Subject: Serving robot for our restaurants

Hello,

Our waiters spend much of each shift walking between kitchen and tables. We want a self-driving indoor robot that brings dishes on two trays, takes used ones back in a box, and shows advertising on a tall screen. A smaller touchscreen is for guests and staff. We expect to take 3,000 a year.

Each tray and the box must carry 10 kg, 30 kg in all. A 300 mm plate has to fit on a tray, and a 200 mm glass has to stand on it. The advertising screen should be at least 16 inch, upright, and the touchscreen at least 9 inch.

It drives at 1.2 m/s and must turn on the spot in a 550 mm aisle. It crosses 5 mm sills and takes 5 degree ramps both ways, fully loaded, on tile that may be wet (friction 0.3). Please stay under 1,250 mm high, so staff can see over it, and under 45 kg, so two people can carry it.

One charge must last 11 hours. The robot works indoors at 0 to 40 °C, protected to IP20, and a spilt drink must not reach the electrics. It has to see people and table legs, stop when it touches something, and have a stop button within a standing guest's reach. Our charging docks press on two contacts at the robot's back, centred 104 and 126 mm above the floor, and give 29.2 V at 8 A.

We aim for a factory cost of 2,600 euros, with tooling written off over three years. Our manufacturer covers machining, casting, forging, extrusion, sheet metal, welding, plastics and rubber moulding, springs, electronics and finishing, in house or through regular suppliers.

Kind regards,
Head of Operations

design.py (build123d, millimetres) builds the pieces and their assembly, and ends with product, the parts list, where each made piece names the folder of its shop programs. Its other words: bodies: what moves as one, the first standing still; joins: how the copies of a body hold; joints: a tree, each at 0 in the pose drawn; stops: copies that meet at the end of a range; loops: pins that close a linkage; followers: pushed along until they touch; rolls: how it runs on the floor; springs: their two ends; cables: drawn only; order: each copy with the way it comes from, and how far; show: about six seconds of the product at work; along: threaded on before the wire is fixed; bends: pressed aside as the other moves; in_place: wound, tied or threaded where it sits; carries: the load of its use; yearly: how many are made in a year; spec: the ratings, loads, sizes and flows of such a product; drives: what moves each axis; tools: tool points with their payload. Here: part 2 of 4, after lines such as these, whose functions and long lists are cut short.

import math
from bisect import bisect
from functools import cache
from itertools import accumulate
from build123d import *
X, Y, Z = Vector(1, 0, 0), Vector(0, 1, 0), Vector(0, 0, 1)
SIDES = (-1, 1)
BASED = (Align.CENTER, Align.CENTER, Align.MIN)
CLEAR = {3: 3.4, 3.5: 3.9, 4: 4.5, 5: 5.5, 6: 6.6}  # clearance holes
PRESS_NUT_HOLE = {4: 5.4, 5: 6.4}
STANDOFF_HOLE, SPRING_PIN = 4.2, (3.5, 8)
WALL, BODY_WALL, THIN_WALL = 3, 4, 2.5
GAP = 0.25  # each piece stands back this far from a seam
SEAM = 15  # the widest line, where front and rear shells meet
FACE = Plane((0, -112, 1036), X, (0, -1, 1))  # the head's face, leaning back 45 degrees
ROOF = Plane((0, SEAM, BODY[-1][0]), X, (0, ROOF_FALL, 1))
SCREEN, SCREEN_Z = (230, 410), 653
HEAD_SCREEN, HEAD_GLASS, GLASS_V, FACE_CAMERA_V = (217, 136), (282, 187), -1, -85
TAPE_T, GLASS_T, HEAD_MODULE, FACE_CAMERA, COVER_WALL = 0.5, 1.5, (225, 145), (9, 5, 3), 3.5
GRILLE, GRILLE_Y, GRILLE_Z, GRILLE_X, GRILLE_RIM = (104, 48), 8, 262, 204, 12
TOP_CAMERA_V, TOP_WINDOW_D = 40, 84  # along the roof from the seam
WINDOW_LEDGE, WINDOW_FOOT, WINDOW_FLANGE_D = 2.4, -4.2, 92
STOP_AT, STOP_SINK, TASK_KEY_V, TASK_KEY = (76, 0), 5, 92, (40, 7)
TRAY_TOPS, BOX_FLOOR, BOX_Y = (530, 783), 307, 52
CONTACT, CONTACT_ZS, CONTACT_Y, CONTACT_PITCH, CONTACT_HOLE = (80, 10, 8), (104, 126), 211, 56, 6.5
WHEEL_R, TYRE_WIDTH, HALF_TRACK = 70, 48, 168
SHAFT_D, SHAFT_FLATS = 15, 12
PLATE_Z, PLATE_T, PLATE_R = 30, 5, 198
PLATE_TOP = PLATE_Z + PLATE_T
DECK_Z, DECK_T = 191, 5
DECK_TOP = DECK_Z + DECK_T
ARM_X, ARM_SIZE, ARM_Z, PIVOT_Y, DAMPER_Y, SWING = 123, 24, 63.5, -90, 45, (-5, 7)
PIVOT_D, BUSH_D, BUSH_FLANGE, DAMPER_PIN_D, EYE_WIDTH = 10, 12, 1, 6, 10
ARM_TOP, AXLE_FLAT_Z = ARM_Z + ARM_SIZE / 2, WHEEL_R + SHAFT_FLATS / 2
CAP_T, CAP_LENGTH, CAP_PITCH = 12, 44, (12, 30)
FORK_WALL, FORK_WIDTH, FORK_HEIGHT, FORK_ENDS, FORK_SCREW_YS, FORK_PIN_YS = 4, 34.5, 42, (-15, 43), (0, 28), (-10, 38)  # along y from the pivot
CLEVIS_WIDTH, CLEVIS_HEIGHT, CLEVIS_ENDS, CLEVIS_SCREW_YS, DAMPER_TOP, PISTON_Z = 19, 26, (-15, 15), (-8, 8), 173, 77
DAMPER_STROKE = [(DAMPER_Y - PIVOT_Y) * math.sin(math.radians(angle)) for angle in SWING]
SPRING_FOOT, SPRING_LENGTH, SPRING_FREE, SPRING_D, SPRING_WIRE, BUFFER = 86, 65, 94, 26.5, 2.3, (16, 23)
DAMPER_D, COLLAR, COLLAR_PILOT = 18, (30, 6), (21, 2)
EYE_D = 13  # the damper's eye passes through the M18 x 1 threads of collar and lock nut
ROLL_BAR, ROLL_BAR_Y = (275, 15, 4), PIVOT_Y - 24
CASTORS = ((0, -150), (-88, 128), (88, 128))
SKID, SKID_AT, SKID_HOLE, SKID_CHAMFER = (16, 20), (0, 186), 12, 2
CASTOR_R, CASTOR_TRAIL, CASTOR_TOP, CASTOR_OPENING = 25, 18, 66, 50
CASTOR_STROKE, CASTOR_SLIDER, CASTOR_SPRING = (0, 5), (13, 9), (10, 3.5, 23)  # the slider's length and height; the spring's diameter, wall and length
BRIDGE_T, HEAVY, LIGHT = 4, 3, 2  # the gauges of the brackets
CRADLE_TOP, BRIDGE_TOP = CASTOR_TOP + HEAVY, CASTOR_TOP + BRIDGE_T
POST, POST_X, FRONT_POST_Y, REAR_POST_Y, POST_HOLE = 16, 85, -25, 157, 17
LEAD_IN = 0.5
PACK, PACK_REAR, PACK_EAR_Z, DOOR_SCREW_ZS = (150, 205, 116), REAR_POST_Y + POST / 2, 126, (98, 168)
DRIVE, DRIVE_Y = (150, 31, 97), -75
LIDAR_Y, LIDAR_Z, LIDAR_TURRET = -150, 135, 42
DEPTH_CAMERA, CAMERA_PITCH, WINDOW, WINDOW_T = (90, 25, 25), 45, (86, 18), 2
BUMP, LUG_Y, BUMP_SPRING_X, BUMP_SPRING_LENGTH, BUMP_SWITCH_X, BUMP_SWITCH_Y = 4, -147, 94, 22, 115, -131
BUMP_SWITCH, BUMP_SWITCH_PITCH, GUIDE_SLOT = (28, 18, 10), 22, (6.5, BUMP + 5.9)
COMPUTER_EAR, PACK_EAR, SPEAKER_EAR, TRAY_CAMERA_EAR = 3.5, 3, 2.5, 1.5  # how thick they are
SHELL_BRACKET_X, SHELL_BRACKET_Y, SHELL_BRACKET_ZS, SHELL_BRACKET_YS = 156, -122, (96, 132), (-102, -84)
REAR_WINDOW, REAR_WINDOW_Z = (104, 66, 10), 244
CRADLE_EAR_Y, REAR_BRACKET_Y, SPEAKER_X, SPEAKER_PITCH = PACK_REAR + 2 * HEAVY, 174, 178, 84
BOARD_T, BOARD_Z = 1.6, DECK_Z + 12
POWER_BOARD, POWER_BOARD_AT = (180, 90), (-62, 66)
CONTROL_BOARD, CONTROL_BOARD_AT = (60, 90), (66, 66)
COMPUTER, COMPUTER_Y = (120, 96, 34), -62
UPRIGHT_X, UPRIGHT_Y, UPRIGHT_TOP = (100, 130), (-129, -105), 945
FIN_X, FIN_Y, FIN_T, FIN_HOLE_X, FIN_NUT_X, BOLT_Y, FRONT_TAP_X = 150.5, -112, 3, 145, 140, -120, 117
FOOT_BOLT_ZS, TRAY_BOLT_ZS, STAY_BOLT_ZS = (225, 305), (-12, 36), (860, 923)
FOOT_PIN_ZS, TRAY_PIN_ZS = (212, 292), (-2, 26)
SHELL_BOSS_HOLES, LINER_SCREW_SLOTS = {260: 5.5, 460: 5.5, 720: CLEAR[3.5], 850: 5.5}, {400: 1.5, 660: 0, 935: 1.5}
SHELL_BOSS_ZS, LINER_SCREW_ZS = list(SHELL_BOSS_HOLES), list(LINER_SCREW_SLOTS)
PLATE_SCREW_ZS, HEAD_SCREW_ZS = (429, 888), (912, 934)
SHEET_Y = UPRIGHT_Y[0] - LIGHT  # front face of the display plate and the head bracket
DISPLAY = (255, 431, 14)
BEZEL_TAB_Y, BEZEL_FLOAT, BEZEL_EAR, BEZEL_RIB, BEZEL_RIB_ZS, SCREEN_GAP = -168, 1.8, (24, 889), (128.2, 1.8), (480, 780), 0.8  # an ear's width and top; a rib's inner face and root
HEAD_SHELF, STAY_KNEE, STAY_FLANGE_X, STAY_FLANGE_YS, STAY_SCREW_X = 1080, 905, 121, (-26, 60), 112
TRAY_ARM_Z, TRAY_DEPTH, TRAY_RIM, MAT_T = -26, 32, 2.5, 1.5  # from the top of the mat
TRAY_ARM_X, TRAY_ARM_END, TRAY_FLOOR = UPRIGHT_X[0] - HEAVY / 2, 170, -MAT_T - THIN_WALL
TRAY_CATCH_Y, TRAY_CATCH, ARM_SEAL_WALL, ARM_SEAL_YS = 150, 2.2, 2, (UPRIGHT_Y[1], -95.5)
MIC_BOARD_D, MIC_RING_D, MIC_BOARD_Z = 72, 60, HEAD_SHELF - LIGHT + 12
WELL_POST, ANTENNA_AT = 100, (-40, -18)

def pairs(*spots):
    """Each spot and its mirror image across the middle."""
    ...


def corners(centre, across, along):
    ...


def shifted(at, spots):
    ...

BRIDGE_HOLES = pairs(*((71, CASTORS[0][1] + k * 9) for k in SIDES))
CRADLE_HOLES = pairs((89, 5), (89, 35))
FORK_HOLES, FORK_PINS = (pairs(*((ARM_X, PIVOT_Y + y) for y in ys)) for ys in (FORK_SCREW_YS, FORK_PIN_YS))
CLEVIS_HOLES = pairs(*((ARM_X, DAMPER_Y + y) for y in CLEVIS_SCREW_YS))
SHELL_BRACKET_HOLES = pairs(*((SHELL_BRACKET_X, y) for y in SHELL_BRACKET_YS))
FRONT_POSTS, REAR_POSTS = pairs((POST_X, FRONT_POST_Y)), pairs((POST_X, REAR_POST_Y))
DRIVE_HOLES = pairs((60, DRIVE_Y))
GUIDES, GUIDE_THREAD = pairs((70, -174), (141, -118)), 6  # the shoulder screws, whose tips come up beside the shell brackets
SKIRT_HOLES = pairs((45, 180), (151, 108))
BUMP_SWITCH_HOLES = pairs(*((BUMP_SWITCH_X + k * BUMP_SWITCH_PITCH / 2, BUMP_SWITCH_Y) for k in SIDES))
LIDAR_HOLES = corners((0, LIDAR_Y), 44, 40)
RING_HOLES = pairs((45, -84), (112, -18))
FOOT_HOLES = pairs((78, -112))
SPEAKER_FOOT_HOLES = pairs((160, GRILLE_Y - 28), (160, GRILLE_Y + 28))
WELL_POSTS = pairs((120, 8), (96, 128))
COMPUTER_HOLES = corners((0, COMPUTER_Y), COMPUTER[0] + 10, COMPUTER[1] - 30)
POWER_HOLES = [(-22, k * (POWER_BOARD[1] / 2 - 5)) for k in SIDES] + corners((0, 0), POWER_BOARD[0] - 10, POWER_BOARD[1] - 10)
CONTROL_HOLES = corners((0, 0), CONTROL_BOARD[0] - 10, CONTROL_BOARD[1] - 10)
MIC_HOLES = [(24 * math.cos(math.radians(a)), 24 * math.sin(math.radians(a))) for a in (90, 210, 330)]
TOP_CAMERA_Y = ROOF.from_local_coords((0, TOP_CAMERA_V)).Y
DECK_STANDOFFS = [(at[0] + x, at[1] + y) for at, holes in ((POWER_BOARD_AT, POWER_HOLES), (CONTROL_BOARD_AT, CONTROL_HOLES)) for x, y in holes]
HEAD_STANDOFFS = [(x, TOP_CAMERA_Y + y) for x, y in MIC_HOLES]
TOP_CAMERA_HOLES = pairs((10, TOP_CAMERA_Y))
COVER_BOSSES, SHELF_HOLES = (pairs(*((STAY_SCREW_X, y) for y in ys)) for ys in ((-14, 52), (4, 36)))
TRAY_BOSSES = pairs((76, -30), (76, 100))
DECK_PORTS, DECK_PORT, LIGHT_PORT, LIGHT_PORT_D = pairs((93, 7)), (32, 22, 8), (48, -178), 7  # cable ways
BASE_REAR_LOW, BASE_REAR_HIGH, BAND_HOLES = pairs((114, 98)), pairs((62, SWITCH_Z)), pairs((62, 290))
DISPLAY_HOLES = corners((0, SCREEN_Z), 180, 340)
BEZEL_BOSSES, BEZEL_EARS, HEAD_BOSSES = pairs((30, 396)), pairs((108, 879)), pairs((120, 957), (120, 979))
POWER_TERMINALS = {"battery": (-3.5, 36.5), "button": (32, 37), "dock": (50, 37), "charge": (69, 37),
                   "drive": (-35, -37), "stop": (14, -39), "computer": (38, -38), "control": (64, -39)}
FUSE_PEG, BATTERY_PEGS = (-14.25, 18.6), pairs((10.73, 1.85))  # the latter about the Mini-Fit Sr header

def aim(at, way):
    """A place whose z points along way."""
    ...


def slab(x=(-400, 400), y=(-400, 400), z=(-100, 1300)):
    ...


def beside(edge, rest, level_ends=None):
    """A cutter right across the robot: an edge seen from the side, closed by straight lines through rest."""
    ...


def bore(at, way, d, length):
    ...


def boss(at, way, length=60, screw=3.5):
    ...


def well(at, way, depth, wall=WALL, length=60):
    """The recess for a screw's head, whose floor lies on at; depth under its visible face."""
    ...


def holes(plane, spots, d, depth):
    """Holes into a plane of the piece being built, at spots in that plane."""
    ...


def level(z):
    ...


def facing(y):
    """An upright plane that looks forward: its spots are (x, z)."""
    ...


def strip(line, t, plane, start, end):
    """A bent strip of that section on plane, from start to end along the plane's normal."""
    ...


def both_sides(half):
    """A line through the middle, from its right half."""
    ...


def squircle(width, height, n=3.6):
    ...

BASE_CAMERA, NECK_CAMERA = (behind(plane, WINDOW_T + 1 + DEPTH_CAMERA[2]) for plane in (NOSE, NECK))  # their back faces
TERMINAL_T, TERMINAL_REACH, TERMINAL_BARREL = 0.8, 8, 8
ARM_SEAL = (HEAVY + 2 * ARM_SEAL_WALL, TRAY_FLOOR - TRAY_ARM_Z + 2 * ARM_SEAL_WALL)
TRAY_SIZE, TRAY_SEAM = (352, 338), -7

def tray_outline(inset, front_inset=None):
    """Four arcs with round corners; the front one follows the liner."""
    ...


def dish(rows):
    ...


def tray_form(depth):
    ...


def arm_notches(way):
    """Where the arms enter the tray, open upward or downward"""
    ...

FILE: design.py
def make_tray():
    """With its cover it slides on two arms, between ribs, and drops into their notches; lifted by the height of its catches, it pulls off."""
    guide = TRAY_ARM_X - HEAVY / 2 - 1.2
    with BuildPart() as tray:
        add(tray_form(0))
        add(dish(((-13, THIN_WALL - 0.2), (TRAY_FLOOR, THIN_WALL + 0.2))), mode=Mode.SUBTRACT)
        split(bisect_by=level(TRAY_SEAM), keep=Keep.TOP)
        add(arm_notches(-1), mode=Mode.SUBTRACT)
        add([boss((x, y, TRAY_ARM_Z), Z, TRAY_FLOOR - TRAY_ARM_Z) for x, y in TRAY_BOSSES])
        ribs = [((0, y), (2 * guide, 1.5), 12) for y in (-60, 0, 60, 130, 165)]
        ribs += [((x, (start + end) / 2), (1.5, end - start), 12)
                 for x, start, end in ((0, -85, 205), *pairs((40, -85, 202), (guide, -78, 182), (114, -45, 170), (140, -30, 135)))]
        ribs += [(at, (114 - guide, 2), TRAY_CATCH) for at in pairs(((114 + guide) / 2, TRAY_CATCH_Y))]
        for at, size, height in ribs:
            with BuildSketch(level(TRAY_FLOOR)), Locations(at):
                Rectangle(*size)
            extrude(amount=-height, taper=0.6)
    return tray.part


TRAY_WELLS = [(x, y, TRAY_ARM_Z) for x, y in TRAY_BOSSES]


@cache
def tray_cover_form(depth):
    rows = ((-TRAY_DEPTH + depth, 46 + depth / 4, 3 + depth), (-22 + 0.85 * depth, 18 + depth / 2, 1.5 + depth),
            (-14 + depth / 2, 5 + 0.85 * depth, 0.7 + depth), (-6 + depth / 4, 0.2 + depth, 0.2 + depth))
    return dish(rows).cut(*(well(at, -Z, depth, THIN_WALL, 8) for at in TRAY_WELLS))


def make_tray_cover():
    with BuildPart() as cover:
        add(tray_cover_form(0))
        add(tray_cover_form(THIN_WALL), mode=Mode.SUBTRACT)
        split(bisect_by=level(TRAY_SEAM - GAP), keep=Keep.BOTTOM)
        add([bore(at, -Z, CLEAR[3.5], THIN_WALL) for at in TRAY_WELLS], mode=Mode.SUBTRACT)
        add(arm_notches(1), mode=Mode.SUBTRACT)
    return cover.part


def make_tray_mat():
    with BuildPart() as mat:
        extrude(tray_outline(3.8), MAT_T)
    return mat.part


def make_sensor_window():
    """Dark acrylic that passes infrared."""
    with BuildPart() as window:
        with BuildSketch():
            SlotOverall(*WINDOW)
        extrude(amount=WINDOW_T)
    return window.part


TAPE_OPENING, TAPE_HOLE = (HEAD_MODULE[0] + 1, HEAD_MODULE[1] + 1), 5


def make_glass_tape():
    """Black foam tape, sticky on both sides, that bonds the head glass to its bezel. Its opening passes over the display's module."""
    with BuildPart() as tape:
        with BuildSketch():
            add(Pos(0, GLASS_V) * squircle(*HEAD_GLASS))
            Rectangle(*TAPE_OPENING, mode=Mode.SUBTRACT)
            with Locations((0, FACE_CAMERA_V)):
                Circle(TAPE_HOLE / 2, mode=Mode.SUBTRACT)
        extrude(amount=TAPE_T, dir=Z)
    return tape.part


def window_recess():
    return Solid.make_cone(TOP_WINDOW_D / 2 - 2.2, TOP_WINDOW_D / 2 - 2.6, -WINDOW_T - WINDOW_FOOT, level(WINDOW_FOOT))


def make_top_window():
    """It goes in from below, and its flange bears under the cover's ledge"""
    top, rim, flange = 0.5, TOP_WINDOW_D / 2, WINDOW_FLANGE_D / 2
    with BuildPart() as window:
        with BuildSketch(Plane.XZ):
            Polygon((0, top), (0, WINDOW_FOOT), (flange, WINDOW_FOOT), (flange, -WINDOW_LEDGE), (rim, -WINDOW_LEDGE), (rim - 0.1, top), align=None)
        revolve(axis=Axis.Z)
        add(window_recess(), mode=Mode.SUBTRACT)
        with PolarLocations(MIC_RING_D / 2, 6):  # microphone ports
            Hole(1.25)
        Hole(7.5)
    return window.part


GASKET_RING, GASKET_DUCT, GASKET_SQUEEZE = (6, 3), (9, 2.2), 0.8  # the ring's width and height; a duct's outside and bore
GASKET_PLACE = Location((0, TOP_CAMERA_Y, MIC_BOARD_Z + BOARD_T))
GASKET_TOP = Plane(GASKET_PLACE.inverse() * ROOF.offset(GASKET_SQUEEZE - WINDOW_T).location)


def make_microphone_gasket():
    """A ring of soft silicone with a raised duct for each microphone; the top window squeezes the ducts by 10 to 18%, with 45 N in all"""
    with BuildPart() as gasket:
        with BuildSketch():
            Circle((MIC_RING_D + GASKET_RING[0]) / 2)
            Circle((MIC_RING_D - GASKET_RING[0]) / 2, mode=Mode.SUBTRACT)
        extrude(amount=GASKET_RING[1], taper=1)
        with BuildSketch(), PolarLocations(MIC_RING_D / 2, 6):
            Circle(GASKET_DUCT[0] / 2)
        extrude(amount=12, taper=1)
        with Locations((0, 0, 12)), PolarLocations(MIC_RING_D / 2, 6):
            Hole(GASKET_DUCT[1] / 2)
        split(bisect_by=GASKET_TOP, keep=Keep.BOTTOM)
    return gasket.part


def make_dock_contact():
    with BuildPart() as contact:
        Box(*CONTACT, align=BASED)
        fillet(contact.edges().filter_by(Axis.X), 1)
        holes(Plane.XY.rotated((180, 0, 0)), [(0, 0), *pairs((CONTACT_PITCH / 2, 0))], 3, CONTACT_HOLE)
    return contact.part


# ---------------------------------------------------------------- chassis pieces
def make_base_plate():
    with BuildPart() as plate:
        with BuildSketch(level(PLATE_Z)):
            Circle(PLATE_R)
            with Locations(*pairs((HALF_TRACK + 13, 0))):  # wheels
                RectangleRounded(80, 2 * WHEEL_R + 2, 6, mode=Mode.SUBTRACT)
            for x, y in CASTORS:
                SlotCenterPoint((1.25 * x, 1.25 * y), (x, y), 2 * CASTOR_OPENING - 2, mode=Mode.SUBTRACT)
            with Locations(*pairs((106, LUG_Y + BUMP + 1 - 30))):  # the bumper's lugs
                Rectangle(42, 60, mode=Mode.SUBTRACT)
            seat = LUG_Y + BUMP_SPRING_LENGTH
            with Locations(*pairs((BUMP_SPRING_X, seat - 15))):  # a slot with a peg for each spring
                Rectangle(11, 30, mode=Mode.SUBTRACT)
            with Locations(*pairs((BUMP_SPRING_X, seat - 3))):
                Rectangle(PLATE_T, 10)
        extrude(amount=PLATE_T)
        for spots, d in ((BRIDGE_HOLES + CRADLE_HOLES + FORK_HOLES, 5), (GUIDES + SKIRT_HOLES, 4), ([SKID_AT], CLEAR[5]),
                         (BUMP_SWITCH_HOLES, 3), (FRONT_POSTS, CLEAR[6]), (DRIVE_HOLES + SHELL_BRACKET_HOLES, CLEAR[4]), (FORK_PINS, SPRING_PIN[0])):
            holes(level(PLATE_TOP), spots, d, PLATE_T)
    return plate.part


def make_castor_bridge():
    y, top, foot, leg = CASTORS[0][1], CASTOR_TOP + BRIDGE_T / 2, PLATE_TOP + BRIDGE_T / 2, CASTOR_OPENING + 2 + BRIDGE_T / 2
    with BuildPart() as bridge:
        add(strip(both_sides([(leg, top), (leg, foot), (80, foot)]), BRIDGE_T, Plane.XZ, -y - 20, -y + 20))
        holes(level(BRIDGE_TOP), CASTORS[:1], 10.5, BRIDGE_T)
        holes(level(PLATE_TOP + BRIDGE_T), BRIDGE_HOLES, CLEAR[5], BRIDGE_T)
    return bridge.part


def make_cradle():
    """Carries the battery and both rear castors, on three legs; its ears take the base's rear shell."""
    top, foot, leg = CASTOR_TOP + HEAVY / 2, PLATE_TOP + HEAVY / 2, PACK[0] / 2 - HEAVY / 2
    edge, tail = leg - 1.5 * HEAVY, CRADLE_EAR_Y - HEAVY / 2
    with BuildPart() as cradle:
        with BuildSketch(level(CASTOR_TOP)):
            Polygon(*both_sides([(edge, PACK_REAR - PACK[1]), (edge, 60), (108, 84), (124, 140), (124, PACK_REAR)]), align=None)
            with Locations((0, 55)):
                RectangleRounded(70, 130, 15, mode=Mode.SUBTRACT)
        extrude(amount=HEAVY)
        for side in SIDES:
            add(strip([(side * (edge - 5), top), (side * leg, top), (side * leg, foot), (side * 98, foot)], HEAVY, Plane.XZ, -50, 10))
            add(strip([(PACK_REAR - 5, top), (tail, top), (tail, 110)], HEAVY, Plane.YZ, side * 114 - 10, side * 114 + 10))
        add(strip([(PACK_REAR - 5, top), (tail, top), (tail, foot), (194, foot)], HEAVY, Plane.YZ, -28, 28))
        holes(level(CRADLE_TOP), CASTORS[1:], 10.5, HEAVY)
        holes(level(CRADLE_TOP), REAR_POSTS, CLEAR[6], HEAVY)
        holes(level(PLATE_TOP + HEAVY), CRADLE_HOLES + [SKID_AT], CLEAR[5], HEAVY)
        holes(facing(CRADLE_EAR_Y - HEAVY), BASE_REAR_LOW, PRESS_NUT_HOLE[4], HEAVY)
    return cradle.part


def make_skid():
    """Hangs 10 over the floor, and catches the loaded robot if it rears far past its rated slope. The cradle's rear screw passes through the plate and draws it up."""
    with BuildPart() as skid:
        Cylinder(SKID[0] / 2, SKID[1], align=(Align.CENTER, Align.CENTER, Align.MAX))
        chamfer(skid.edges().sort_by(Axis.Z)[0], SKID_CHAMFER)
        chamfer(skid.edges().sort_by(Axis.Z)[-1], LEAD_IN)
        holes(Plane.XY, [(0, 0)], 5, SKID_HOLE)
    return skid.part


def reaching(plane, y=None, z=None):
    """Where the middle of a sheet that lies behind plane reaches y or z, seen from the side."""
    at, way = plane.offset(-LIGHT / 2).origin, plane.y_dir
    far = (z - at.Z) / way.Z if y is None else (y - at.Y) / way.Y
    return at.Y + way.Y * far, at.Z + way.Z * far


def make_sensor_bracket():
    """Stands over the front castor: the lidar on top, the depth camera on its tongue. No shell touches it."""
    top, foot, leg = LIDAR_Z - LIGHT / 2, PLATE_TOP + BRIDGE_T + LIGHT / 2, CASTOR_OPENING + 3.5 + BRIDGE_T + LIGHT / 2
    front, rear = LIDAR_Y - 22, LIDAR_Y + 26
    with BuildPart() as bracket:
        add(strip(both_sides([(leg, top), (leg, foot), (80, foot)]), LIGHT, Plane.XZ, -rear, -front))
        add(strip([(front + 5, top), reaching(BASE_CAMERA, z=top), reaching(BASE_CAMERA, z=102)], LIGHT, Plane.YZ, -34, 34))
        holes(level(LIDAR_Z), LIDAR_HOLES, CLEAR[3], LIGHT)
        holes(level(foot + LIGHT / 2), BRIDGE_HOLES, CLEAR[5], LIGHT)
        holes(BASE_CAMERA, pairs((CAMERA_PITCH / 2, 0)), CLEAR[3], LIGHT)
    return bracket.part


def make_shell_bracket():
    """It is screwed into the base's front shell on the bench, and then to the base plate from below. It lies about x = 0."""
    wall, foot = SHELL_BRACKET_Y + BRIDGE_T / 2, PLATE_TOP + BRIDGE_T / 2
    with BuildPart() as bracket:
        add(strip([(SHELL_BRACKET_YS[1] + 8, foot), (wall, foot), (wall, SHELL_BRACKET_ZS[1] + 7)], BRIDGE_T, Plane.YZ, -12, 12))
        holes(level(PLATE_TOP + BRIDGE_T), [(0, y) for y in SHELL_BRACKET_YS], 4, BRIDGE_T)
        holes(facing(SHELL_BRACKET_Y), [(0, z) for z in SHELL_BRACKET_ZS], CLEAR[3.5], BRIDGE_T)
    return bracket.part


def make_front_post():
    length = DECK_Z - PLATE_TOP
    with BuildPart() as post:
        Cylinder(POST / 2, length, align=BASED)
        chamfer(post.edges().filter_by(GeomType.CIRCLE), LEAD_IN)
        for end in (level(length), Plane.XY.rotated((180, 0, 0))):
            holes(end, [(0, 0)], 6, POST_HOLE)
    return post.part


def make_rear_post():
    length = DECK_Z - CRADLE_TOP
    with BuildPart() as post:
        Box(POST, POST, length, align=BASED)
        for end in (level(length), Plane.XY.rotated((180, 0, 0))):
            holes(end, [(0, 0)], 6, POST_HOLE)
        holes(facing(-POST / 2), [(0, z - CRADLE_TOP) for z in (PACK_EAR_Z, *DOOR_SCREW_ZS)], 4, POST)
    return post.part


# Width, height, ends, the pin's height and diameter, and the holes in the back. Two spring pins hold each wheel's toe within 0.2 degrees.
PIVOT_FORK = (FORK_WIDTH, FORK_HEIGHT, FORK_ENDS, ARM_Z - PLATE_TOP, PIVOT_D, {CLEAR[5]: FORK_SCREW_YS, SPRING_PIN[0]: FORK_PIN_YS})
DAMPER_CLEVIS = (CLEVIS_WIDTH, CLEVIS_HEIGHT, CLEVIS_ENDS, DECK_Z - DAMPER_TOP, DAMPER_PIN_D, {CLEAR[4]: CLEVIS_SCREW_YS})


def channel_outline(width, height):
    half = [(width / 2, 0), (width / 2, height), (width / 2 - FORK_WALL, height), (width / 2 - FORK_WALL, FORK_WALL)]
    return half + [(-x, z) for x, z in half[::-1]]


def cross_bore(width, y, z, d):
    """A reamed hole right across the piece being built, with a lead-in at each mouth."""
    with Locations(*(aim((side * width / 2, y, z), X * side) for side in SIDES)):
        CounterSinkHole(d / 2, d / 2 + LEAD_IN, width / 2, 90)


def channel(width, height, ends, pin_height, pin_d, back_holes):
    """A short length of aluminium channel, on its back, with a pin hole through both cheeks."""
    with BuildPart() as fork:
        with BuildSketch(facing(ends[1])):
            Polygon(*channel_outline(width, height), align=None)
        extrude(amount=ends[1] - ends[0], dir=-Y)
        cross_bore(width, 0, pin_height, pin_d)
        for d, ys in back_holes.items():
            holes(level(FORK_WALL), [(0, y) for y in ys], d, FORK_WALL)
    return fork.part


def make_pivot_fork():
    return channel(*PIVOT_FORK)


def make_damper_clevis():
    return channel(*DAMPER_CLEVIS)


ARM_ENDS, ARM_STEP_END = (ROLL_BAR_Y - ROLL_BAR[1] / 2, DAMPER_Y + 10), ROLL_BAR_Y + ROLL_BAR[1] / 2 + 0.5
ARM_SLOT_END, ARM_SLOT_WIDTH, AXLE_SEAT_WIDTH = DAMPER_Y - 16, EYE_WIDTH + 1, SHAFT_D + 0.1
CAP_HOLES, NOSE_HOLES = corners((0, 0), *CAP_PITCH), pairs((CAP_PITCH[0] / 2, ROLL_BAR_Y))
ROLL_BAR_HOLES = [spot for side in SIDES for spot in shifted((side * ARM_X, 0), NOSE_HOLES)]


def make_swing_arm():
    """About the middle of the bar, under the axle. The motor's shaft lies on its flat in the seat, and the anti-roll bar on the step in the nose."""
    top = ARM_SIZE / 2
    with BuildPart() as arm:
        with Locations((0, sum(ARM_ENDS) / 2)):
            Box(ARM_SIZE, ARM_ENDS[1] - ARM_ENDS[0], ARM_SIZE)
        with Locations((0, 0, AXLE_FLAT_Z - SHAFT_FLATS - ARM_Z)):
            Box(ARM_SIZE, AXLE_SEAT_WIDTH, ARM_SIZE, align=BASED, mode=Mode.SUBTRACT)
        with BuildSketch(level(-top)), Locations((0, ARM_SLOT_END + 25)):
            SlotOverall(50, ARM_SLOT_WIDTH, rotation=90)
        extrude(amount=ARM_SIZE, mode=Mode.SUBTRACT)
        add(slab(y=(ARM_ENDS[0], ARM_STEP_END), z=(-ROLL_BAR[2] / 2, top)), mode=Mode.SUBTRACT)
        cross_bore(ARM_SIZE, PIVOT_Y, 0, BUSH_D)
        cross_bore(ARM_SIZE, DAMPER_Y, 0, DAMPER_PIN_D)
        holes(level(top), CAP_HOLES + NOSE_HOLES, 5, ARM_SIZE)
    return arm.part


def make_anti_roll_bar():
    """A spring strip across both arms' noses, level with their pivots. It twists only when one wheel rises more than the other, and is flat at rest."""
    with BuildPart() as bar:
        with BuildSketch():
            RectangleRounded(*ROLL_BAR[:2], 2)
        extrude(amount=ROLL_BAR[2])
        holes(level(ROLL_BAR[2]), [(x, 0) for x, y in ROLL_BAR_HOLES], CLEAR[5], ROLL_BAR[2])
    return bar.part


def make_axle_cap():
    with BuildPart() as cap:
        Box(ARM_SIZE, CAP_LENGTH, CAP_T, align=BASED)
        holes(level(CAP_T), CAP_HOLES, CLEAR[5], CAP_T)
    return cap.part


PIN_PLAY, PIN_HEAD, PIN_GROOVE, PIN_TAIL, PIN_NOSE = 0.04, (14, 2.5), (8, 1.05), 2.5, 0.8
PIN_GRIP = FORK_WIDTH + 0.3


def make_pivot_pin():
    """The head bears on z = 0; the groove takes a DIN 6799 clip."""
    radius, tail = (PIVOT_D - PIN_PLAY) / 2, -PIN_GRIP - PIN_GROOVE[1]
    with BuildPart() as pin:
        with BuildSketch(Plane.XZ):
            Polygon((0, PIN_HEAD[1]), (0, tail - PIN_TAIL), (radius - PIN_NOSE, tail - PIN_TAIL),
                    (radius, tail - PIN_TAIL + PIN_NOSE), (radius, tail), (PIN_GROOVE[0] / 2, tail),
                    (PIN_GROOVE[0] / 2, -PIN_GRIP), (radius, -PIN_GRIP), (radius, 0), (PIN_HEAD[0] / 2, 0), (PIN_HEAD[0] / 2, PIN_HEAD[1]), align=None)
        revolve(axis=Axis.Z)
    return pin.part


def coil(outer, wire, length):
    with BuildPart() as spring:
        Cylinder(outer / 2, length, align=BASED)
        Hole(outer / 2 - wire)
    return spring.part


def make_spring_collar():
    """Screws down the damper's tube to set the preload, and a thin nut locks it; the spring bears on z = 0."""
    with BuildPart() as collar:
        Cylinder(COLLAR[0] / 2, COLLAR[1], align=BASED)
        chamfer(collar.edges().filter_by(GeomType.CIRCLE), LEAD_IN)
        Cylinder(COLLAR_PILOT[0] / 2, COLLAR_PILOT[1], align=(Align.CENTER, Align.CENTER, Align.MAX))
        Hole(DAMPER_D / 2)
    return collar.part


def make_suspension_spring():
    return coil(SPRING_D, SPRING_WIRE, SPRING_LENGTH)


BUMP_SPRING_D, BUMP_SPRING_WIRE = 8.8, 0.7


def make_bumper_spring():
    return coil(BUMP_SPRING_D, BUMP_SPRING_WIRE, BUMP_SPRING_LENGTH)

def make_deck():
    """The ceiling of the lidar slot, which carries the column and the boards."""
    with BuildPart() as deck:
        with BuildSketch(level(DECK_Z)):
            Circle(193)
            with Locations(*DECK_PORTS):
                RectangleRounded(*DECK_PORT, mode=Mode.SUBTRACT)
            with Locations(LIGHT_PORT):
                Circle(LIGHT_PORT_D / 2, mode=Mode.SUBTRACT)
        extrude(amount=DECK_T)
        for spots, d in ((FRONT_POSTS + REAR_POSTS, CLEAR[6]), (FOOT_HOLES, CLEAR[5]), (RING_HOLES + COMPUTER_HOLES, CLEAR[3.5]),
                         (DECK_STANDOFFS, STANDOFF_HOLE), (CLEVIS_HOLES + SPEAKER_FOOT_HOLES + WELL_POSTS, 4)):
            holes(level(DECK_TOP), spots, d, DECK_T)
    return deck.part


FOOT_TOP, FOOT_REAR = DECK_TOP + HEAVY, -8


def make_column_foot():
    """A channel whose sloping cheeks brace the uprights."""
    cheek, top = UPRIGHT_X[0] - HEAVY / 2, FOOT_BOLT_ZS[1] + 14
    with BuildPart() as foot:
        add(strip(both_sides([(cheek, DECK_TOP + HEAVY / 2), (cheek, top)]), HEAVY, Plane.XZ, -FOOT_REAR, -UPRIGHT_Y[0]))
        add(beside(((UPRIGHT_Y[1], top), (FOOT_REAR, DECK_TOP + 22)), ((FOOT_REAR, top),)), mode=Mode.SUBTRACT)
        for spots, d in ((FRONT_POSTS, CLEAR[6]), (FOOT_HOLES, PRESS_NUT_HOLE[5]), (RING_HOLES[:2], 9), (COMPUTER_HOLES, 3)):
            holes(level(FOOT_TOP), spots, d, HEAVY)
        holes(Plane.YZ.offset(UPRIGHT_X[0]), [(BOLT_Y, z) for z in FOOT_BOLT_ZS], PRESS_NUT_HOLE[5], 2 * UPRIGHT_X[0])
        holes(Plane.YZ.offset(UPRIGHT_X[0]), [(BOLT_Y, z) for z in FOOT_PIN_ZS], SPRING_PIN[0], 2 * UPRIGHT_X[0])
    return foot.part


def make_rear_bracket():
    """Holds the top of the base's rear shell, and the rear band."""
    wall, foot = REAR_BRACKET_Y - LIGHT / 2, DECK_TOP + LIGHT / 2
    with BuildPart() as bracket:
        add(strip([(REAR_POST_Y - 10, foot), (wall, foot), (wall, 299)], LIGHT, Plane.YZ, -POST_X - 8, POST_X + 8))
        with BuildSketch(facing(REAR_BRACKET_Y)), Locations((0, REAR_WINDOW_Z)):
            RectangleRounded(*REAR_WINDOW)
        extrude(amount=LIGHT, mode=Mode.SUBTRACT)
        holes(level(DECK_TOP + LIGHT), REAR_POSTS, CLEAR[6], LIGHT)
        holes(facing(REAR_BRACKET_Y - LIGHT), BASE_REAR_HIGH + BAND_HOLES, PRESS_NUT_HOLE[4], LIGHT)
    return bracket.part


def make_speaker_bracket():
    """About the middle of its foot's outer edge."""
    height = GRILLE_Z - DECK_TOP
    with BuildPart() as bracket:
        add(strip([(-26, LIGHT / 2), (-LIGHT / 2, LIGHT / 2), (-LIGHT / 2, height + 22)], LIGHT, Plane.XZ, -49, 49))
        with BuildSketch(Plane.YZ), Locations((0, height)):
            SlotOverall(64, 30)
        extrude(amount=-LIGHT, mode=Mode.SUBTRACT)
        holes(Plane.YZ, pairs((SPEAKER_PITCH / 2, height)), CLEAR[3.5], LIGHT)
        holes(level(LIGHT), [(x - SPEAKER_X, y - GRILLE_Y) for x, y in SPEAKER_FOOT_HOLES if x > 0], CLEAR[4], LIGHT)
    return bracket.part


# ---------------------------------------------------------------- column pieces
UPRIGHT_OUTLINE = [(UPRIGHT_X[0], UPRIGHT_Y[0]), (UPRIGHT_X[1], UPRIGHT_Y[0]), (UPRIGHT_X[1], FIN_Y - FIN_T),
                   (FIN_X - 1.5, FIN_Y - FIN_T), (FIN_X, FIN_Y - 1), (FIN_X, FIN_Y),
                   (UPRIGHT_X[1], FIN_Y), (UPRIGHT_X[1], UPRIGHT_Y[1]), (UPRIGHT_X[0], UPRIGHT_Y[1])]
UPRIGHT_WALL, UPRIGHT_FRONT_WALL = 3, 6
UPRIGHT_VOIDS = [[(x, y) for x, ys in ((UPRIGHT_X[1] - UPRIGHT_WALL, (front, rear)), (UPRIGHT_X[0] + UPRIGHT_WALL, (rear, front))) for y in ys]
                 for front, rear in ((UPRIGHT_Y[0] + UPRIGHT_FRONT_WALL, BOLT_Y + 3), (BOLT_Y + 5, UPRIGHT_Y[1] - UPRIGHT_WALL))]
UPRIGHT_BOLT_ZS = [*FOOT_BOLT_ZS, *(top + z for top in TRAY_TOPS for z in TRAY_BOLT_ZS), *STAY_BOLT_ZS]
UPRIGHT_TAPS = [*((FRONT_TAP_X, z) for z in PLATE_SCREW_ZS + HEAD_SCREW_ZS), BEZEL_EARS[1]]
UPRIGHT_PIN_ZS = [*FOOT_PIN_ZS, *(top + z for top in TRAY_TOPS for z in TRAY_PIN_ZS)]


def make_right_upright():
    """A hollow extrusion: a thick front wall for threads, a web beside the bolts that takes their squeeze, and a fin for the shells."""
    with BuildPart() as upright:
        with BuildSketch(level(DECK_TOP)):
            Polygon(*UPRIGHT_OUTLINE, align=None)
            for void in UPRIGHT_VOIDS:
                Polygon(*void, align=None, mode=Mode.SUBTRACT)
        extrude(amount=UPRIGHT_TOP - DECK_TOP)
        holes(Plane.YZ.offset(UPRIGHT_X[1]), [(BOLT_Y, z) for z in UPRIGHT_BOLT_ZS], CLEAR[5], UPRIGHT_X[1] - UPRIGHT_X[0])
        holes(facing(UPRIGHT_Y[0]), UPRIGHT_TAPS, 4, UPRIGHT_FRONT_WALL)
        holes(Plane.YZ.offset(UPRIGHT_X[0] + UPRIGHT_WALL), [(BOLT_Y, z) for z in UPRIGHT_PIN_ZS], SPRING_PIN[0], UPRIGHT_WALL)
        for z, d in SHELL_BOSS_HOLES.items():
            holes(facing(FIN_Y - FIN_T), [(FIN_HOLE_X, z)], d, FIN_T)
        holes(facing(FIN_Y - FIN_T), [(FIN_NUT_X, z) for z in LINER_SCREW_ZS], PRESS_NUT_HOLE[4], FIN_T)
    return upright.part


def make_left_upright():
    with BuildPart() as upright:
        add(mirror(make_right_upright(), Plane.YZ, mode=Mode.PRIVATE))
    return upright.part


def make_tray_arm():
    """About the top of the mat, on x = 0. Bolted and pinned inside an upright, it runs back through the liner; a notch takes the tray's catch."""
    front, ear = UPRIGHT_Y[0] + 0.5, TRAY_BOLT_ZS[1] + 10
    with BuildPart() as arm:
        with BuildSketch(Plane.YZ) as outline:
            Polygon((front, TRAY_ARM_Z), (TRAY_ARM_END - 45, TRAY_ARM_Z), (TRAY_ARM_END, TRAY_FLOOR - 9), (TRAY_ARM_END, TRAY_FLOOR - 3), (TRAY_ARM_END - 9, TRAY_FLOOR),
                    (UPRIGHT_Y[1] - 2, TRAY_FLOOR), (UPRIGHT_Y[1] - 4, ear), (front, ear), align=None)
            fillet(outline.vertices().sort_by_distance((UPRIGHT_Y[1], TRAY_FLOOR))[0], 2)
            with Locations((TRAY_CATCH_Y, TRAY_FLOOR)):
                Rectangle(3, 2 * TRAY_CATCH + 0.6, mode=Mode.SUBTRACT)
            for zs, d in ((TRAY_BOLT_ZS, PRESS_NUT_HOLE[5]), (TRAY_PIN_ZS, SPRING_PIN[0])):
                with Locations(*((BOLT_Y, z) for z in zs)):
                    Circle(d / 2, mode=Mode.SUBTRACT)
        extrude(amount=HEAVY, dir=X)
    return arm.part


def make_arm_seal():
    """A silicone sleeve on a tray arm; it stops against the upright, and the liner's slit is pushed over it."""
    with BuildPart() as seal:
        with BuildSketch():
            RectangleRounded(*ARM_SEAL, ARM_SEAL_WALL)
            Rectangle(*(size - 2 * ARM_SEAL_WALL - 0.1 for size in ARM_SEAL), mode=Mode.SUBTRACT)
        extrude(amount=ARM_SEAL_YS[1] - ARM_SEAL_YS[0])
    return seal.part


def make_display_plate():
    """Ties the uprights and carries the display; tongues hold the bezel below and the neck camera above."""
    y, foot, top = SHEET_Y + LIGHT / 2, PLATE_SCREW_ZS[0] - 9, PLATE_SCREW_ZS[1] + 9
    with BuildPart() as plate:
        with BuildSketch(facing(SHEET_Y)):
            with Locations((0, (foot + top) / 2)):
                RectangleRounded(2 * UPRIGHT_X[1] + 2, top - foot, 5)
            with Locations((0, SCREEN_Z)), GridLocations(0, 204, 1, 2):
                RectangleRounded(150, 176, 20, mode=Mode.SUBTRACT)
        extrude(amount=-LIGHT)
        add(strip([(y, foot + 5), (y, foot - 5), (BEZEL_TAB_Y + LIGHT / 2, foot - 5), (BEZEL_TAB_Y + LIGHT / 2, 389)], LIGHT, Plane.YZ, -40, 40))
        add(strip([(y, top - 5), reaching(NECK_CAMERA, y=y), reaching(NECK_CAMERA, z=964)], LIGHT, Plane.YZ, -34, 34))
        holes(facing(SHEET_Y), pairs(*((FRONT_TAP_X, z) for z in PLATE_SCREW_ZS)) + BEZEL_EARS, CLEAR[4], LIGHT)
        holes(facing(SHEET_Y), DISPLAY_HOLES, CLEAR[3], LIGHT)
        with BuildSketch(facing(BEZEL_TAB_Y)), Locations(*BEZEL_BOSSES):  # the bezel is located at its top, and floats here
            SlotOverall(CLEAR[3.5] + BEZEL_FLOAT, CLEAR[3.5], rotation=90)
        extrude(amount=-LIGHT, mode=Mode.SUBTRACT)
        holes(NECK_CAMERA, pairs((CAMERA_PITCH / 2, 0)), CLEAR[3], LIGHT)
    return plate.part


def make_head_bracket():
    """Rises behind the face and ends in a shelf under the roof."""
    y, foot, knee, shelf = SHEET_Y + LIGHT / 2, HEAD_SCREW_ZS[0] - 9, 992, HEAD_SHELF - LIGHT / 2
    slope = Plane((0, y, knee), X, FACE.z_dir)
    with BuildPart() as bracket:
        add(strip([(y, foot), (y, knee), (y + shelf - knee, shelf), (90, shelf)], LIGHT, Plane.YZ, -UPRIGHT_X[1] + 2, UPRIGHT_X[1] - 2))
        with BuildSketch(facing(SHEET_Y)), Locations((0, foot)):
            RectangleRounded(170, 146, 10)
        extrude(amount=-LIGHT, mode=Mode.SUBTRACT)
        with BuildSketch(slope), Locations((0, 58)):
            RectangleRounded(190, 76, 15)
        extrude(amount=LIGHT, both=True, mode=Mode.SUBTRACT)
        with BuildSketch(level(HEAD_SHELF)):
            for side in SIDES:
                Polygon((side * UPRIGHT_X[1], 40), (side * 104, 92), (side * UPRIGHT_X[1], 92), align=None)
            with Locations((STOP_AT[0], SEAM)):  # for the stop button
                Circle(15)
            with Locations((0, -8)):  # for cables
                RectangleRounded(104, 46, 10)
        extrude(amount=LIGHT, both=True, mode=Mode.SUBTRACT)
        holes(facing(SHEET_Y), pairs(*((FRONT_TAP_X, z) for z in HEAD_SCREW_ZS)), CLEAR[4], LIGHT)
        holes(facing(SHEET_Y), HEAD_BOSSES, CLEAR[3.5], LIGHT)
        for spots, d in ((COVER_BOSSES, CLEAR[3.5]), (SHELF_HOLES, CLEAR[4]), (HEAD_STANDOFFS, STANDOFF_HOLE), (TOP_CAMERA_HOLES, CLEAR[3])):
            holes(level(HEAD_SHELF), spots, d, LIGHT)
    return bracket.part


def make_right_head_stay():
    """Bolted inside an upright. The head's shelf is screwed down on its flange, and the cover's screws pass through both,
    so a blow on the stop button and a lift by the head go straight into the column."""
    front, foot, under = UPRIGHT_Y[0] + 0.5, STAY_BOLT_ZS[0] - 10, HEAD_SHELF - LIGHT
    (start, end), bend = STAY_FLANGE_YS, under - 2 * HEAVY
    over_liner = ((UPRIGHT_Y[1], STAY_KNEE), (-92, 950), (-68, 995), (-38, 1026), (0, 1051), (42, 1064), (end, 1068))
    with BuildPart() as stay:
        with BuildSketch(Plane.YZ.offset(UPRIGHT_X[0] - HEAVY)):
            Polygon((front, foot), (UPRIGHT_Y[1], foot), *over_liner, (end, bend), (-46, bend), (front, bend + front + 46), align=None)
            with Locations(*((BOLT_Y, z) for z in STAY_BOLT_ZS)):
                Circle(PRESS_NUT_HOLE[5] / 2, mode=Mode.SUBTRACT)
        extrude(amount=HEAVY, dir=X)
        add(strip([(TRAY_ARM_X, bend - 2), (TRAY_ARM_X, under - HEAVY / 2), (STAY_FLANGE_X, under - HEAVY / 2)], HEAVY, Plane.XZ, -end, -start))
        holes(level(under), COVER_BOSSES[1::2], CLEAR[3.5], HEAVY)
        holes(level(under), SHELF_HOLES[1::2], PRESS_NUT_HOLE[4], HEAVY)
    return stay.part


def make_left_head_stay():
    with BuildPart() as stay:
        add(mirror(make_right_head_stay(), Plane.YZ, mode=Mode.PRIVATE))
    return stay.part


# ---------------------------------------------------------------- bare circuit boards
def circuit_board(size, spots):
    with BuildPart() as board:
        Box(*size, BOARD_T, align=BASED)
        holes(level(BOARD_T), spots, 3.2, BOARD_T)
    return board.part


def make_power_board():
    with BuildPart() as board:
        add(circuit_board(POWER_BOARD, POWER_HOLES))
        holes(level(BOARD_T), [FUSE_PEG], 2.4, BOARD_T)
        holes(level(BOARD_T), shifted(POWER_TERMINALS["battery"], BATTERY_PEGS), 3, BOARD_T)
    return board.part


def make_control_board():
    return circuit_board(CONTROL_BOARD, CONTROL_HOLES)


MIC_BOARD_BORE = 18


def make_microphone_board():
    with BuildPart() as board:
        Cylinder(MIC_BOARD_D / 2, BOARD_T, align=BASED)
        Hole(MIC_BOARD_BORE / 2)
        holes(level(BOARD_T), MIC_HOLES, 3.2, BOARD_T)
    return board.part


# ---------------------------------------------------------------- bought parts
# Each kind of plug has a shape that goes into no other kind's socket: width, thickness, and what it is.
PLUGS = {"Battery plug": (26, 8, "latching polarised battery plug, 2 poles 60 V 40 A and 3 signal poles"),
         "Motor plug": (20, 9, "latching motor plug, 3 poles 60 V 30 A and 8 signal poles"), "Supply plug": (16, 10, "latching polarised supply plug, 2 poles 60 V 30 A"),
         "Display plug": (11.5, 4, "keyed display plug 30 V 2 A"), "USB plug": (10.5, 5, "keyed USB plug 5 V 3 A"), "Signal plug": (9.5, 6, "keyed signal plug 50 V 3 A"),
         "Speaker plug": (8.5, 7, "keyed speaker plug 50 V 3 A"), "Computer plug": (7.8, 7.8, "keyed computer supply plug, 3 poles 30 V 7 A"),
         "Microphone plug": (12.2, 3.2, "keyed microphone plug, 8 poles 50 V 1 A"), "Antenna plug": (5, 8.5, "keyed coaxial antenna plug 50 ohm")}
PLUG_GRIP, PLUG_OUT, PLUG_FIT, PLUG_BARB = 5, 7, 0.03, 0.5
LATCHING = ("Battery plug", "Motor plug", "Supply plug")
COMPUTER_FRONT = {"advertising": "Display plug", "touch": "Display plug", "top camera": "USB plug", "microphones": "Microphone plug", "antenna": "Antenna plug",
                  "lower tray": "USB plug", "upper tray": "USB plug", "face camera": "USB plug", "neck camera": "USB plug"}
COMPUTER_REAR = {"left speaker": "Speaker plug", "supply": "Computer plug", "control": "Signal plug", "lidar": "USB plug", "base camera": "USB plug", "right speaker": "Speaker plug"}
# For each unit, its sockets: the plug, the mouth and the way that it faces.
SOCKETS = {
    "Battery pack": {"out": ("Battery plug", (-36, 0, 94), Y)},
    "Servo drive": {"left": ("Motor plug", (-DRIVE[0] / 2, 0, 58), -X), "right": ("Motor plug", (DRIVE[0] / 2, 0, 58), X),
                    "supply": ("Supply plug", (-DRIVE[0] / 2, 0, 86), -X), "bus": ("Signal plug", (DRIVE[0] / 2, 0, 86), X)},
    "Computer": {name: (kind, ((k + 0.5 - len(row) / 2) * COMPUTER[0] / (len(row) + 0.5), side * (COMPUTER[1] / 2 - 6), COMPUTER[2]), Z)
                 for row, side in ((COMPUTER_FRONT, -1), (COMPUTER_REAR, 1)) for k, (name, kind) in enumerate(row.items())},
    "Lidar": {"out": ("USB plug", (0, 26, 14), Y)}, "Depth camera": {"out": ("USB plug", (DEPTH_CAMERA[0] / 2, 0, DEPTH_CAMERA[2] / 2), X)},
    "Top camera": {"out": ("USB plug", (0, -12, 4), -Y)}, "Speaker": {"out": ("Speaker plug", (0, 0, -24), -Z)},
    "Advertising display": {"out": ("Display plug", (-60, -DISPLAY[1] / 2, DISPLAY[2] / 2), -Y)}, "Head display": {"out": ("Display plug", (-70, 0, -8), -Z)},
}


def mouth(unit, name):
    kind, at, way = SOCKETS[unit][name]
    return Plane(at, Y if way.X else X, way).location


def make_plug(kind, less=0):
    """A cut corner keys it, and a power plug has a barb on its latch; the socket's mouth is z = 0."""
    width, thickness = (size - less for size in PLUGS[kind][:2])
    with BuildPart(mode=Mode.PRIVATE) as plug:
        with BuildSketch(level(-PLUG_GRIP)) as outline:
            Rectangle(width, thickness)
            chamfer(outline.vertices().sort_by_distance((20, 20))[0], 1.5)
        extrude(amount=PLUG_GRIP + PLUG_OUT)
        if kind in LATCHING:
            with BuildSketch(Plane.YZ):
                Polygon((thickness / 2, -4), (thickness / 2 + PLUG_BARB, -2), (thickness / 2, -2), align=None)
            extrude(amount=2.5, both=True)
    return plug.part


def sockets(unit):
    """Cuts this unit's sockets into the part being built."""
    add([mouth(unit, name) * make_plug(kind, PLUG_FIT) for name, (kind, at, way) in SOCKETS[unit].items()], mode=Mode.SUBTRACT)


def turned(*profile):
    """A round part from its (radius, height) corners."""
    with BuildPart() as part:
        with BuildSketch(Plane.XZ):
            Polygon(*profile, align=None)
        revolve(axis=Axis.Z)
    return part.part


def hexagon(flats, start, end):
    with BuildPart(mode=Mode.PRIVATE) as prism:
        with BuildSketch(level(start)):
            RegularPolygon(flats / 2, 6, major_radius=False)
        extrude(amount=end - start)
    return prism.part


@cache
def make_screw(spec):
    """ISO 7380 button head, ISO 4762 cap, or tapping screw with a pan or flange head; it bears on z = 0."""
    kind, size = spec.split()
    d, length = map(float, size.lstrip("M").split("x"))
    r = d / 2
    if kind == "ISO4762":
        head = [(0.85 * d, 0), (0.85 * d, 0.9 * d), (0.77 * d, d), (0, d)]
    elif kind == "ISO7380":
        rim = {3: 2.85, 4: 3.8, 5: 4.75, 6: 5.25}[d]
        head = [(rim, 0), (rim, 0.08 * d), (0.9 * rim, 0.22 * d), (0.68 * rim, 0.42 * d), (0.42 * rim, 0.55 * d), (0, 0.55 * d)]
    else:
        flange = [(1.3 * d, 0), (1.3 * d, 0.22 * d), (0.95 * d, 0.22 * d)] if kind == "FLANGE" else [(0.95 * d, 0)]
        head = [*flange, (0.95 * d, 0.48 * d), (0.64 * d, 0.83 * d), (0, 0.83 * d)]
    tip = (0.38 * d, 0.12 * d) if kind.startswith("ISO") else (0.1 * d, 0.8 * d)
    with BuildPart() as screw:
        add(turned((0, -length), (tip[0], -length), (r, tip[1] - length), (r, 0), *head))
        top = head[-1][1]
        if not kind.startswith("ISO"):
            with Locations((0, 0, top)), PolarLocations(0, 2, angular_range=180):
                Box(d, d / 4, d, mode=Mode.SUBTRACT)
        else:
            add(hexagon(0.62 * d + 0.18 * d * (kind == "ISO4762"), top * 0.4, top), mode=Mode.SUBTRACT)
    return screw.part


def make_terminal_screw():
    """M3, with a captive spring washer that bears on z = 0."""
    with BuildPart() as screw:
        add(Pos(0, 0, 0.6) * make_screw("ISO7380 M3x6"))
        Cylinder(3.1, 0.6, align=BASED)
    return screw.part


def make_press_nut(d):
    shank, rim = PRESS_NUT_HOLE[d] / 2, {4: 3.95, 5: 4.35}[d]
    return turned((d / 2, -0.9), (shank, -0.9), (shank, 0), (rim, 0), (rim, 2), (d / 2, 2))


def make_spring_pin():
    """ISO 8752, as driven in; its outer end is z = 0."""
    r, length = SPRING_PIN[0] / 2 + 0.02, SPRING_PIN[1]
    with BuildPart() as pin:
        add(turned((1, 0), (1, -length), (r - 0.3, -length), (r, 0.6 - length), (r, -0.6), (r - 0.3, 0)))
        Box(0.3, 2 * r, 3 * length, align=(Align.CENTER, Align.MIN, Align.CENTER), mode=Mode.SUBTRACT)
    return pin.part


def make_ring_terminal():
    """Its eye lies on z = 0, and its barrel stands up beside the screw."""
    with BuildPart() as terminal:
        with BuildSketch():
            SlotCenterPoint((TERMINAL_REACH / 2, 0), (0, 0), 6.4)
            Circle(1.6, mode=Mode.SUBTRACT)
        extrude(amount=TERMINAL_T)
        add(bore((TERMINAL_REACH, 0, 0), Z, 4.4, TERMINAL_BARREL))
        holes(level(TERMINAL_BARREL), [(TERMINAL_REACH, 0)], 3, 5)
    return terminal.part


def make_standoff():
    return turned((1.5, 0), (STANDOFF_HOLE / 2, 0), (STANDOFF_HOLE / 2, 12), (1.5, 12))


def make_nut(d, flats, height, collar=0):
    with BuildPart() as nut:
        add(hexagon(flats, 0, height))
        if collar:
            Cylinder(flats / 2 - 0.6, height + collar, align=BASED)
        Hole(d / 2)
    return nut.part


def make_clip(groove, outside, thick):
    with BuildPart() as clip:
        Cylinder(outside / 2, thick, align=BASED)
        Hole(groove / 2)
        with Locations((outside / 2, 0)):
            Box(outside, 0.84 * groove, 3 * thick, mode=Mode.SUBTRACT)
    return clip.part


def make_clevis_pin(grip):
    r = DAMPER_PIN_D / 2 - 0.02
    return turned((0, 2), (0, -grip - 3), (r - 0.5, -grip - 3), (r, -grip - 2.5), (r, -grip - 0.75),
                  (2.5, -grip - 0.75), (2.5, -grip), (r, -grip), (r, 0), (5, 0), (5, 2))


def make_bush():
    """It sits 0.04 tight in the arm's reamed bore."""
    return turned((PIVOT_D / 2 + 0.02, -9), (BUSH_D / 2 + 0.02, -9), (BUSH_D / 2 + 0.02, 0), (9, 0), (9, BUSH_FLANGE), (PIVOT_D / 2 + 0.02, BUSH_FLANGE))


def make_shoulder_screw():
    """DIN 923 M4; the shoulder bears on z = 0."""
    return turned((0, -GUIDE_THREAD), (2, -GUIDE_THREAD), (2, 0), (2.75, 0), (2.75, 6.2), (4.25, 6.2), (4.25, 8.6), (0, 8.6))


def make_well_post():
    with BuildPart() as post:
        add(hexagon(8, 0, WELL_POST))
        add(bore((0, 0, 0), -Z, 4, 6))
        holes(level(WELL_POST), [(0, 0)], 4, 10)
    return post.part


# The hub motor lies along z, with its shaft's free end toward -z.
SHAFT_END, SHAFT_COLLAR = ARM_X - ARM_SIZE / 2 - 2 - HALF_TRACK, ARM_X + ARM_SIZE / 2 - HALF_TRACK
BEARING_ZS, BEARING_WIDTH = (-19, 8), 11


def make_motor_stator():
    """Hollow shaft, spider and 24 wound teeth."""
    with BuildPart() as stator:
        add(turned((3.5, SHAFT_END), (SHAFT_D / 2, SHAFT_END), (SHAFT_D / 2, SHAFT_COLLAR), (10, SHAFT_COLLAR),
                   (10, BEARING_ZS[0]), (SHAFT_D / 2, BEARING_ZS[0]), (SHAFT_D / 2, -8), (10, -8), (10, -2),
                   (29, -2), (29, -12), (34, -12), (34, 12), (29, 12), (29, 2), (10, 2), (10, 8),
                   (SHAFT_D / 2, 8), (SHAFT_D / 2, 19), (0, 19), (0, -20), (3.5, -20)))
        with PolarLocations(39, 24):
            Box(11, 7.5, 30)
        with PolarLocations(46, 24):
            Box(3, 10, 24)
        with Locations(*((side * (SHAFT_FLATS / 2 + 2), 0, SHAFT_END) for side in SIDES)):
            Box(4, SHAFT_D, SHAFT_COLLAR - SHAFT_END, align=BASED, mode=Mode.SUBTRACT)
    return stator.part


def make_motor_bearing():
    """6202-2RS"""
    return turned((SHAFT_D / 2, 0), (10.7, 0), (10.7, 0.4), (15, 0.4), (15, 0), (17.5, 0), (17.5, BEARING_WIDTH), (15, BEARING_WIDTH),
                  (15, 10.6), (10.7, 10.6), (10.7, BEARING_WIDTH), (SHAFT_D / 2, BEARING_WIDTH))


def make_motor_encoder():
    return turned((22, 2), (28, 2), (28, 8), (22, 8))


def make_motor_drum():
    """The rotor: a drum with 20 magnets between two covers, which hold the bearings."""
    with BuildPart() as drum:
        add(turned((10.5, -22), (30, -22), (55, -20), (55, 20), (30, 23), (0, 23), (0, 20), (15, 20), (15, 19), (17.5, 19),
                   (17.5, 8), (21, 8), (21, 19), (51.5, 17), (51.5, -17), (21, -19), (21, -8), (17.5, -8),
                   (17.5, -19), (15, -19), (15, -20), (10.5, -20)))
        with PolarLocations(50.2, 20):
            Box(3.4, 13, 24)
    return drum.part


def make_tyre():
    with BuildPart() as tyre:
        with BuildSketch(Plane.XZ) as tread:
            with Locations(((55 + WHEEL_R) / 2, 0)):
                Rectangle(WHEEL_R - 55, TYRE_WIDTH)
            fillet(tread.vertices().group_by(Axis.X)[-1], 7)
            with Locations((WHEEL_R, 0)), GridLocations(0, 11, 1, 3):
                Rectangle(4, 2, mode=Mode.SUBTRACT)
        revolve(axis=Axis.Z)
    return tyre.part


def make_castor_stem():
    """It bears on z = 0; the pin lies in the fork, and the race on top of it."""
    return turned((0, 17), (0, -34), (4, -34), (4, -7), (13, -7), (13, -4), (15, -4), (15, 0), (5, 0), (5, 17))


SLIDER_Z = CASTOR_R - CASTOR_TOP
CASTOR_SEAT_Z = CASTOR_R + CASTOR_SLIDER[1] / 2


def make_castor_fork():
    """The axle's slider runs in its window, under a polyurethane spring, which damps itself."""
    low, high, rear = SLIDER_Z - CASTOR_SLIDER[1] / 2 + CASTOR_STROKE[0], SLIDER_Z + CASTOR_SLIDER[1] / 2, CASTOR_TRAIL + 10
    with BuildPart() as fork:
        with BuildSketch(Plane.YZ):
            Polygon((-8, -8), (-8, -38), (CASTOR_TRAIL - 9, low - 4), (rear, low - 4), (rear, -11), (rear - 3, -8), align=None)
            for width, top in ((CASTOR_SLIDER[0] + 0.1, high + CASTOR_STROKE[1]), (CASTOR_SPRING[0] + 1.6, high + CASTOR_SPRING[2])):
                with Locations((CASTOR_TRAIL, (low + top) / 2)):
                    Rectangle(width, top - low, mode=Mode.SUBTRACT)
        extrude(amount=6, both=True)
        add(bore((0, 0, -11), Z, 30, 4))
        holes(level(-7), [(0, 0)], 8.1, 27.2)
    return fork.part


def make_castor_slider():
    with BuildPart() as slider:
        Box(12, *CASTOR_SLIDER)
        holes(Plane.YZ.offset(6), [(0, 0)], 6.1, 12)
    return slider.part


def make_castor_wheels():
    half = [(3, 6.3), (CASTOR_R - 2, 6.3), (CASTOR_R, 8.3), (CASTOR_R, 17), (CASTOR_R - 2, 19), (0, 19)]
    return turned(*[(r, -z) for r, z in half[::-1]], *half)


DAMPER_LENGTH = DAMPER_TOP - ARM_Z
DAMPER_TUBE_TOP = DAMPER_LENGTH - 10
BUFFER_Z = SPRING_FOOT + 2


def eye(z, toward):
    with BuildPart(mode=Mode.PRIVATE) as end:
        with BuildSketch(Plane.YZ), Locations((0, z)):
            Circle(EYE_D / 2)
            with Locations((0, toward / 2)):
                Rectangle(9, abs(toward))
            Circle(DAMPER_PIN_D / 2 + 0.02, mode=Mode.SUBTRACT)
        extrude(amount=EYE_WIDTH / 2, both=True)
    return end.part


def make_damper_body():
    """About the lower eye. The ends of the bore stop the piston."""
    top, low, high = DAMPER_TUBE_TOP, PISTON_Z - 3 + DAMPER_STROKE[0], PISTON_Z + 3 + DAMPER_STROKE[1]
    with BuildPart() as damper:
        add(turned((3.05, low - 4), (DAMPER_D / 2, low - 4), (DAMPER_D / 2, top), (0, top), (0, high), (6, high), (6, low), (3.05, low)))
        add(eye(DAMPER_LENGTH, top - 1 - DAMPER_LENGTH))
    return damper.part


def make_damper_rod():
    seat = SPRING_FOOT - ARM_Z
    with BuildPart() as rod:
        add(turned((0, seat - 4), (14, seat - 4), (14, seat), (COLLAR_PILOT[0] / 2, seat), (COLLAR_PILOT[0] / 2, seat + 2), (3, seat + 2),
                   (3, PISTON_Z - 3), (5.95, PISTON_Z - 3), (5.95, PISTON_Z + 3), (0, PISTON_Z + 3)))
        add(eye(0, seat - 3))
    return rod.part


def make_damper_buffer():
    """A polyurethane bump stop on the rod. The damper's tube meets it after 7 of the wheel's 11 mm of bump."""
    return turned((3, 0), (BUFFER[0] / 2, 0), (BUFFER[0] / 2, BUFFER[1]), (3, BUFFER[1]))


def make_bump_switch():
    with BuildPart() as switch:
        width, depth, height = BUMP_SWITCH
        Box(width, depth, height, align=BASED)
        holes(level(height), pairs((BUMP_SWITCH_PITCH / 2, 0)), 3.2, height)
        add([bore((0, -depth / 2, height / 2), Y, 4.1, 3), bore((0, 2 - depth / 2, height / 2), Y, 6.1, 2 + BUMP + 0.5)], mode=Mode.SUBTRACT)
    return switch.part


def make_bump_plunger():
    tip = BUMP_SWITCH_Y - LUG_Y - 0.8
    return turned((0, 5), (3, 5), (3, 7), (2, 7), (2, tip), (0, tip))


def make_pack():
    """About the middle of its rear lower edge."""
    ear = PACK_EAR_Z - CRADLE_TOP
    with BuildPart() as pack:
        with Locations((0, -PACK[1] / 2)):
            Box(*PACK, align=BASED)
        fillet(pack.edges().filter_by(Axis.Y), 5)
        with Locations((0, PACK_EAR / 2, ear)):
            Box(2 * POST_X + 14, PACK_EAR, 18)
        with Locations((0, 8, 76)):  # handle
            Box(90, 16, 10)
            Box(76, 8, 10, align=(Align.CENTER, Align.MAX, Align.CENTER), mode=Mode.SUBTRACT)
        holes(facing(0), pairs((POST_X, ear)), CLEAR[4], PACK_EAR)
        sockets("Battery pack")
    return pack.part


def make_servo_drive():
    with BuildPart() as drive:
        Box(*DRIVE, align=BASED)
        with Locations((0, -DRIVE[1] / 2, DRIVE[2] / 2 + 10)), GridLocations(8, 0, 17, 1):  # fins
            Box(4, 14, DRIVE[2] - 10, mode=Mode.SUBTRACT)
        holes(Plane.XY.rotated((180, 0, 0)), [(x, 0) for x, y in DRIVE_HOLES], 4, 8)
        sockets("Servo drive")
    return drive.part


def make_computer():
    with BuildPart() as computer:
        Box(*COMPUTER, align=BASED)
        Box(COMPUTER[0] + 20, COMPUTER[1] - 16, COMPUTER_EAR, align=BASED)
        with Locations((0, 0, COMPUTER[2])), GridLocations(8, 0, 14, 1):  # heat sink
            Box(5, COMPUTER[1] - 26, 20, mode=Mode.SUBTRACT)
        holes(level(COMPUTER_EAR), [(x, y - COMPUTER_Y) for x, y in COMPUTER_HOLES], CLEAR[3], COMPUTER_EAR)
        sockets("Computer")
    return computer.part


def make_lidar():
    with BuildPart() as lidar:
        Box(54, 52, 28, align=BASED)
        fillet(lidar.edges().filter_by(Axis.Z), 5)
        Cylinder(LIDAR_TURRET / 2, 53, align=BASED)
        fillet(lidar.edges().sort_by(Axis.Z)[-1], 2)
        holes(Plane.XY.rotated((180, 0, 0)), [(x, y - LIDAR_Y) for x, y in LIDAR_HOLES], 3, 6)
        sockets("Lidar")
    return lidar.part


def make_depth_camera():
    """Its back is z = 0."""
    with BuildPart() as camera:
        with BuildSketch():
            SlotOverall(*DEPTH_CAMERA[:2])
        extrude(amount=DEPTH_CAMERA[2])
        holes(level(DEPTH_CAMERA[2]), [(x, 0) for x in (-30, -12, 12, 30)], 9, 1)
        holes(Plane.XY.rotated((180, 0, 0)), pairs((CAMERA_PITCH / 2, 0)), 3, 6)
        sockets("Depth camera")
    return camera.part


def make_top_camera():
    with BuildPart() as camera:
        Box(27, 24, 8, align=BASED)
        Cylinder(7, 19, align=BASED)
        sockets("Top camera")
        holes(Plane.XY.rotated((180, 0, 0)), [(x, 0) for x, y in TOP_CAMERA_HOLES], 3, 6)
    return camera.part
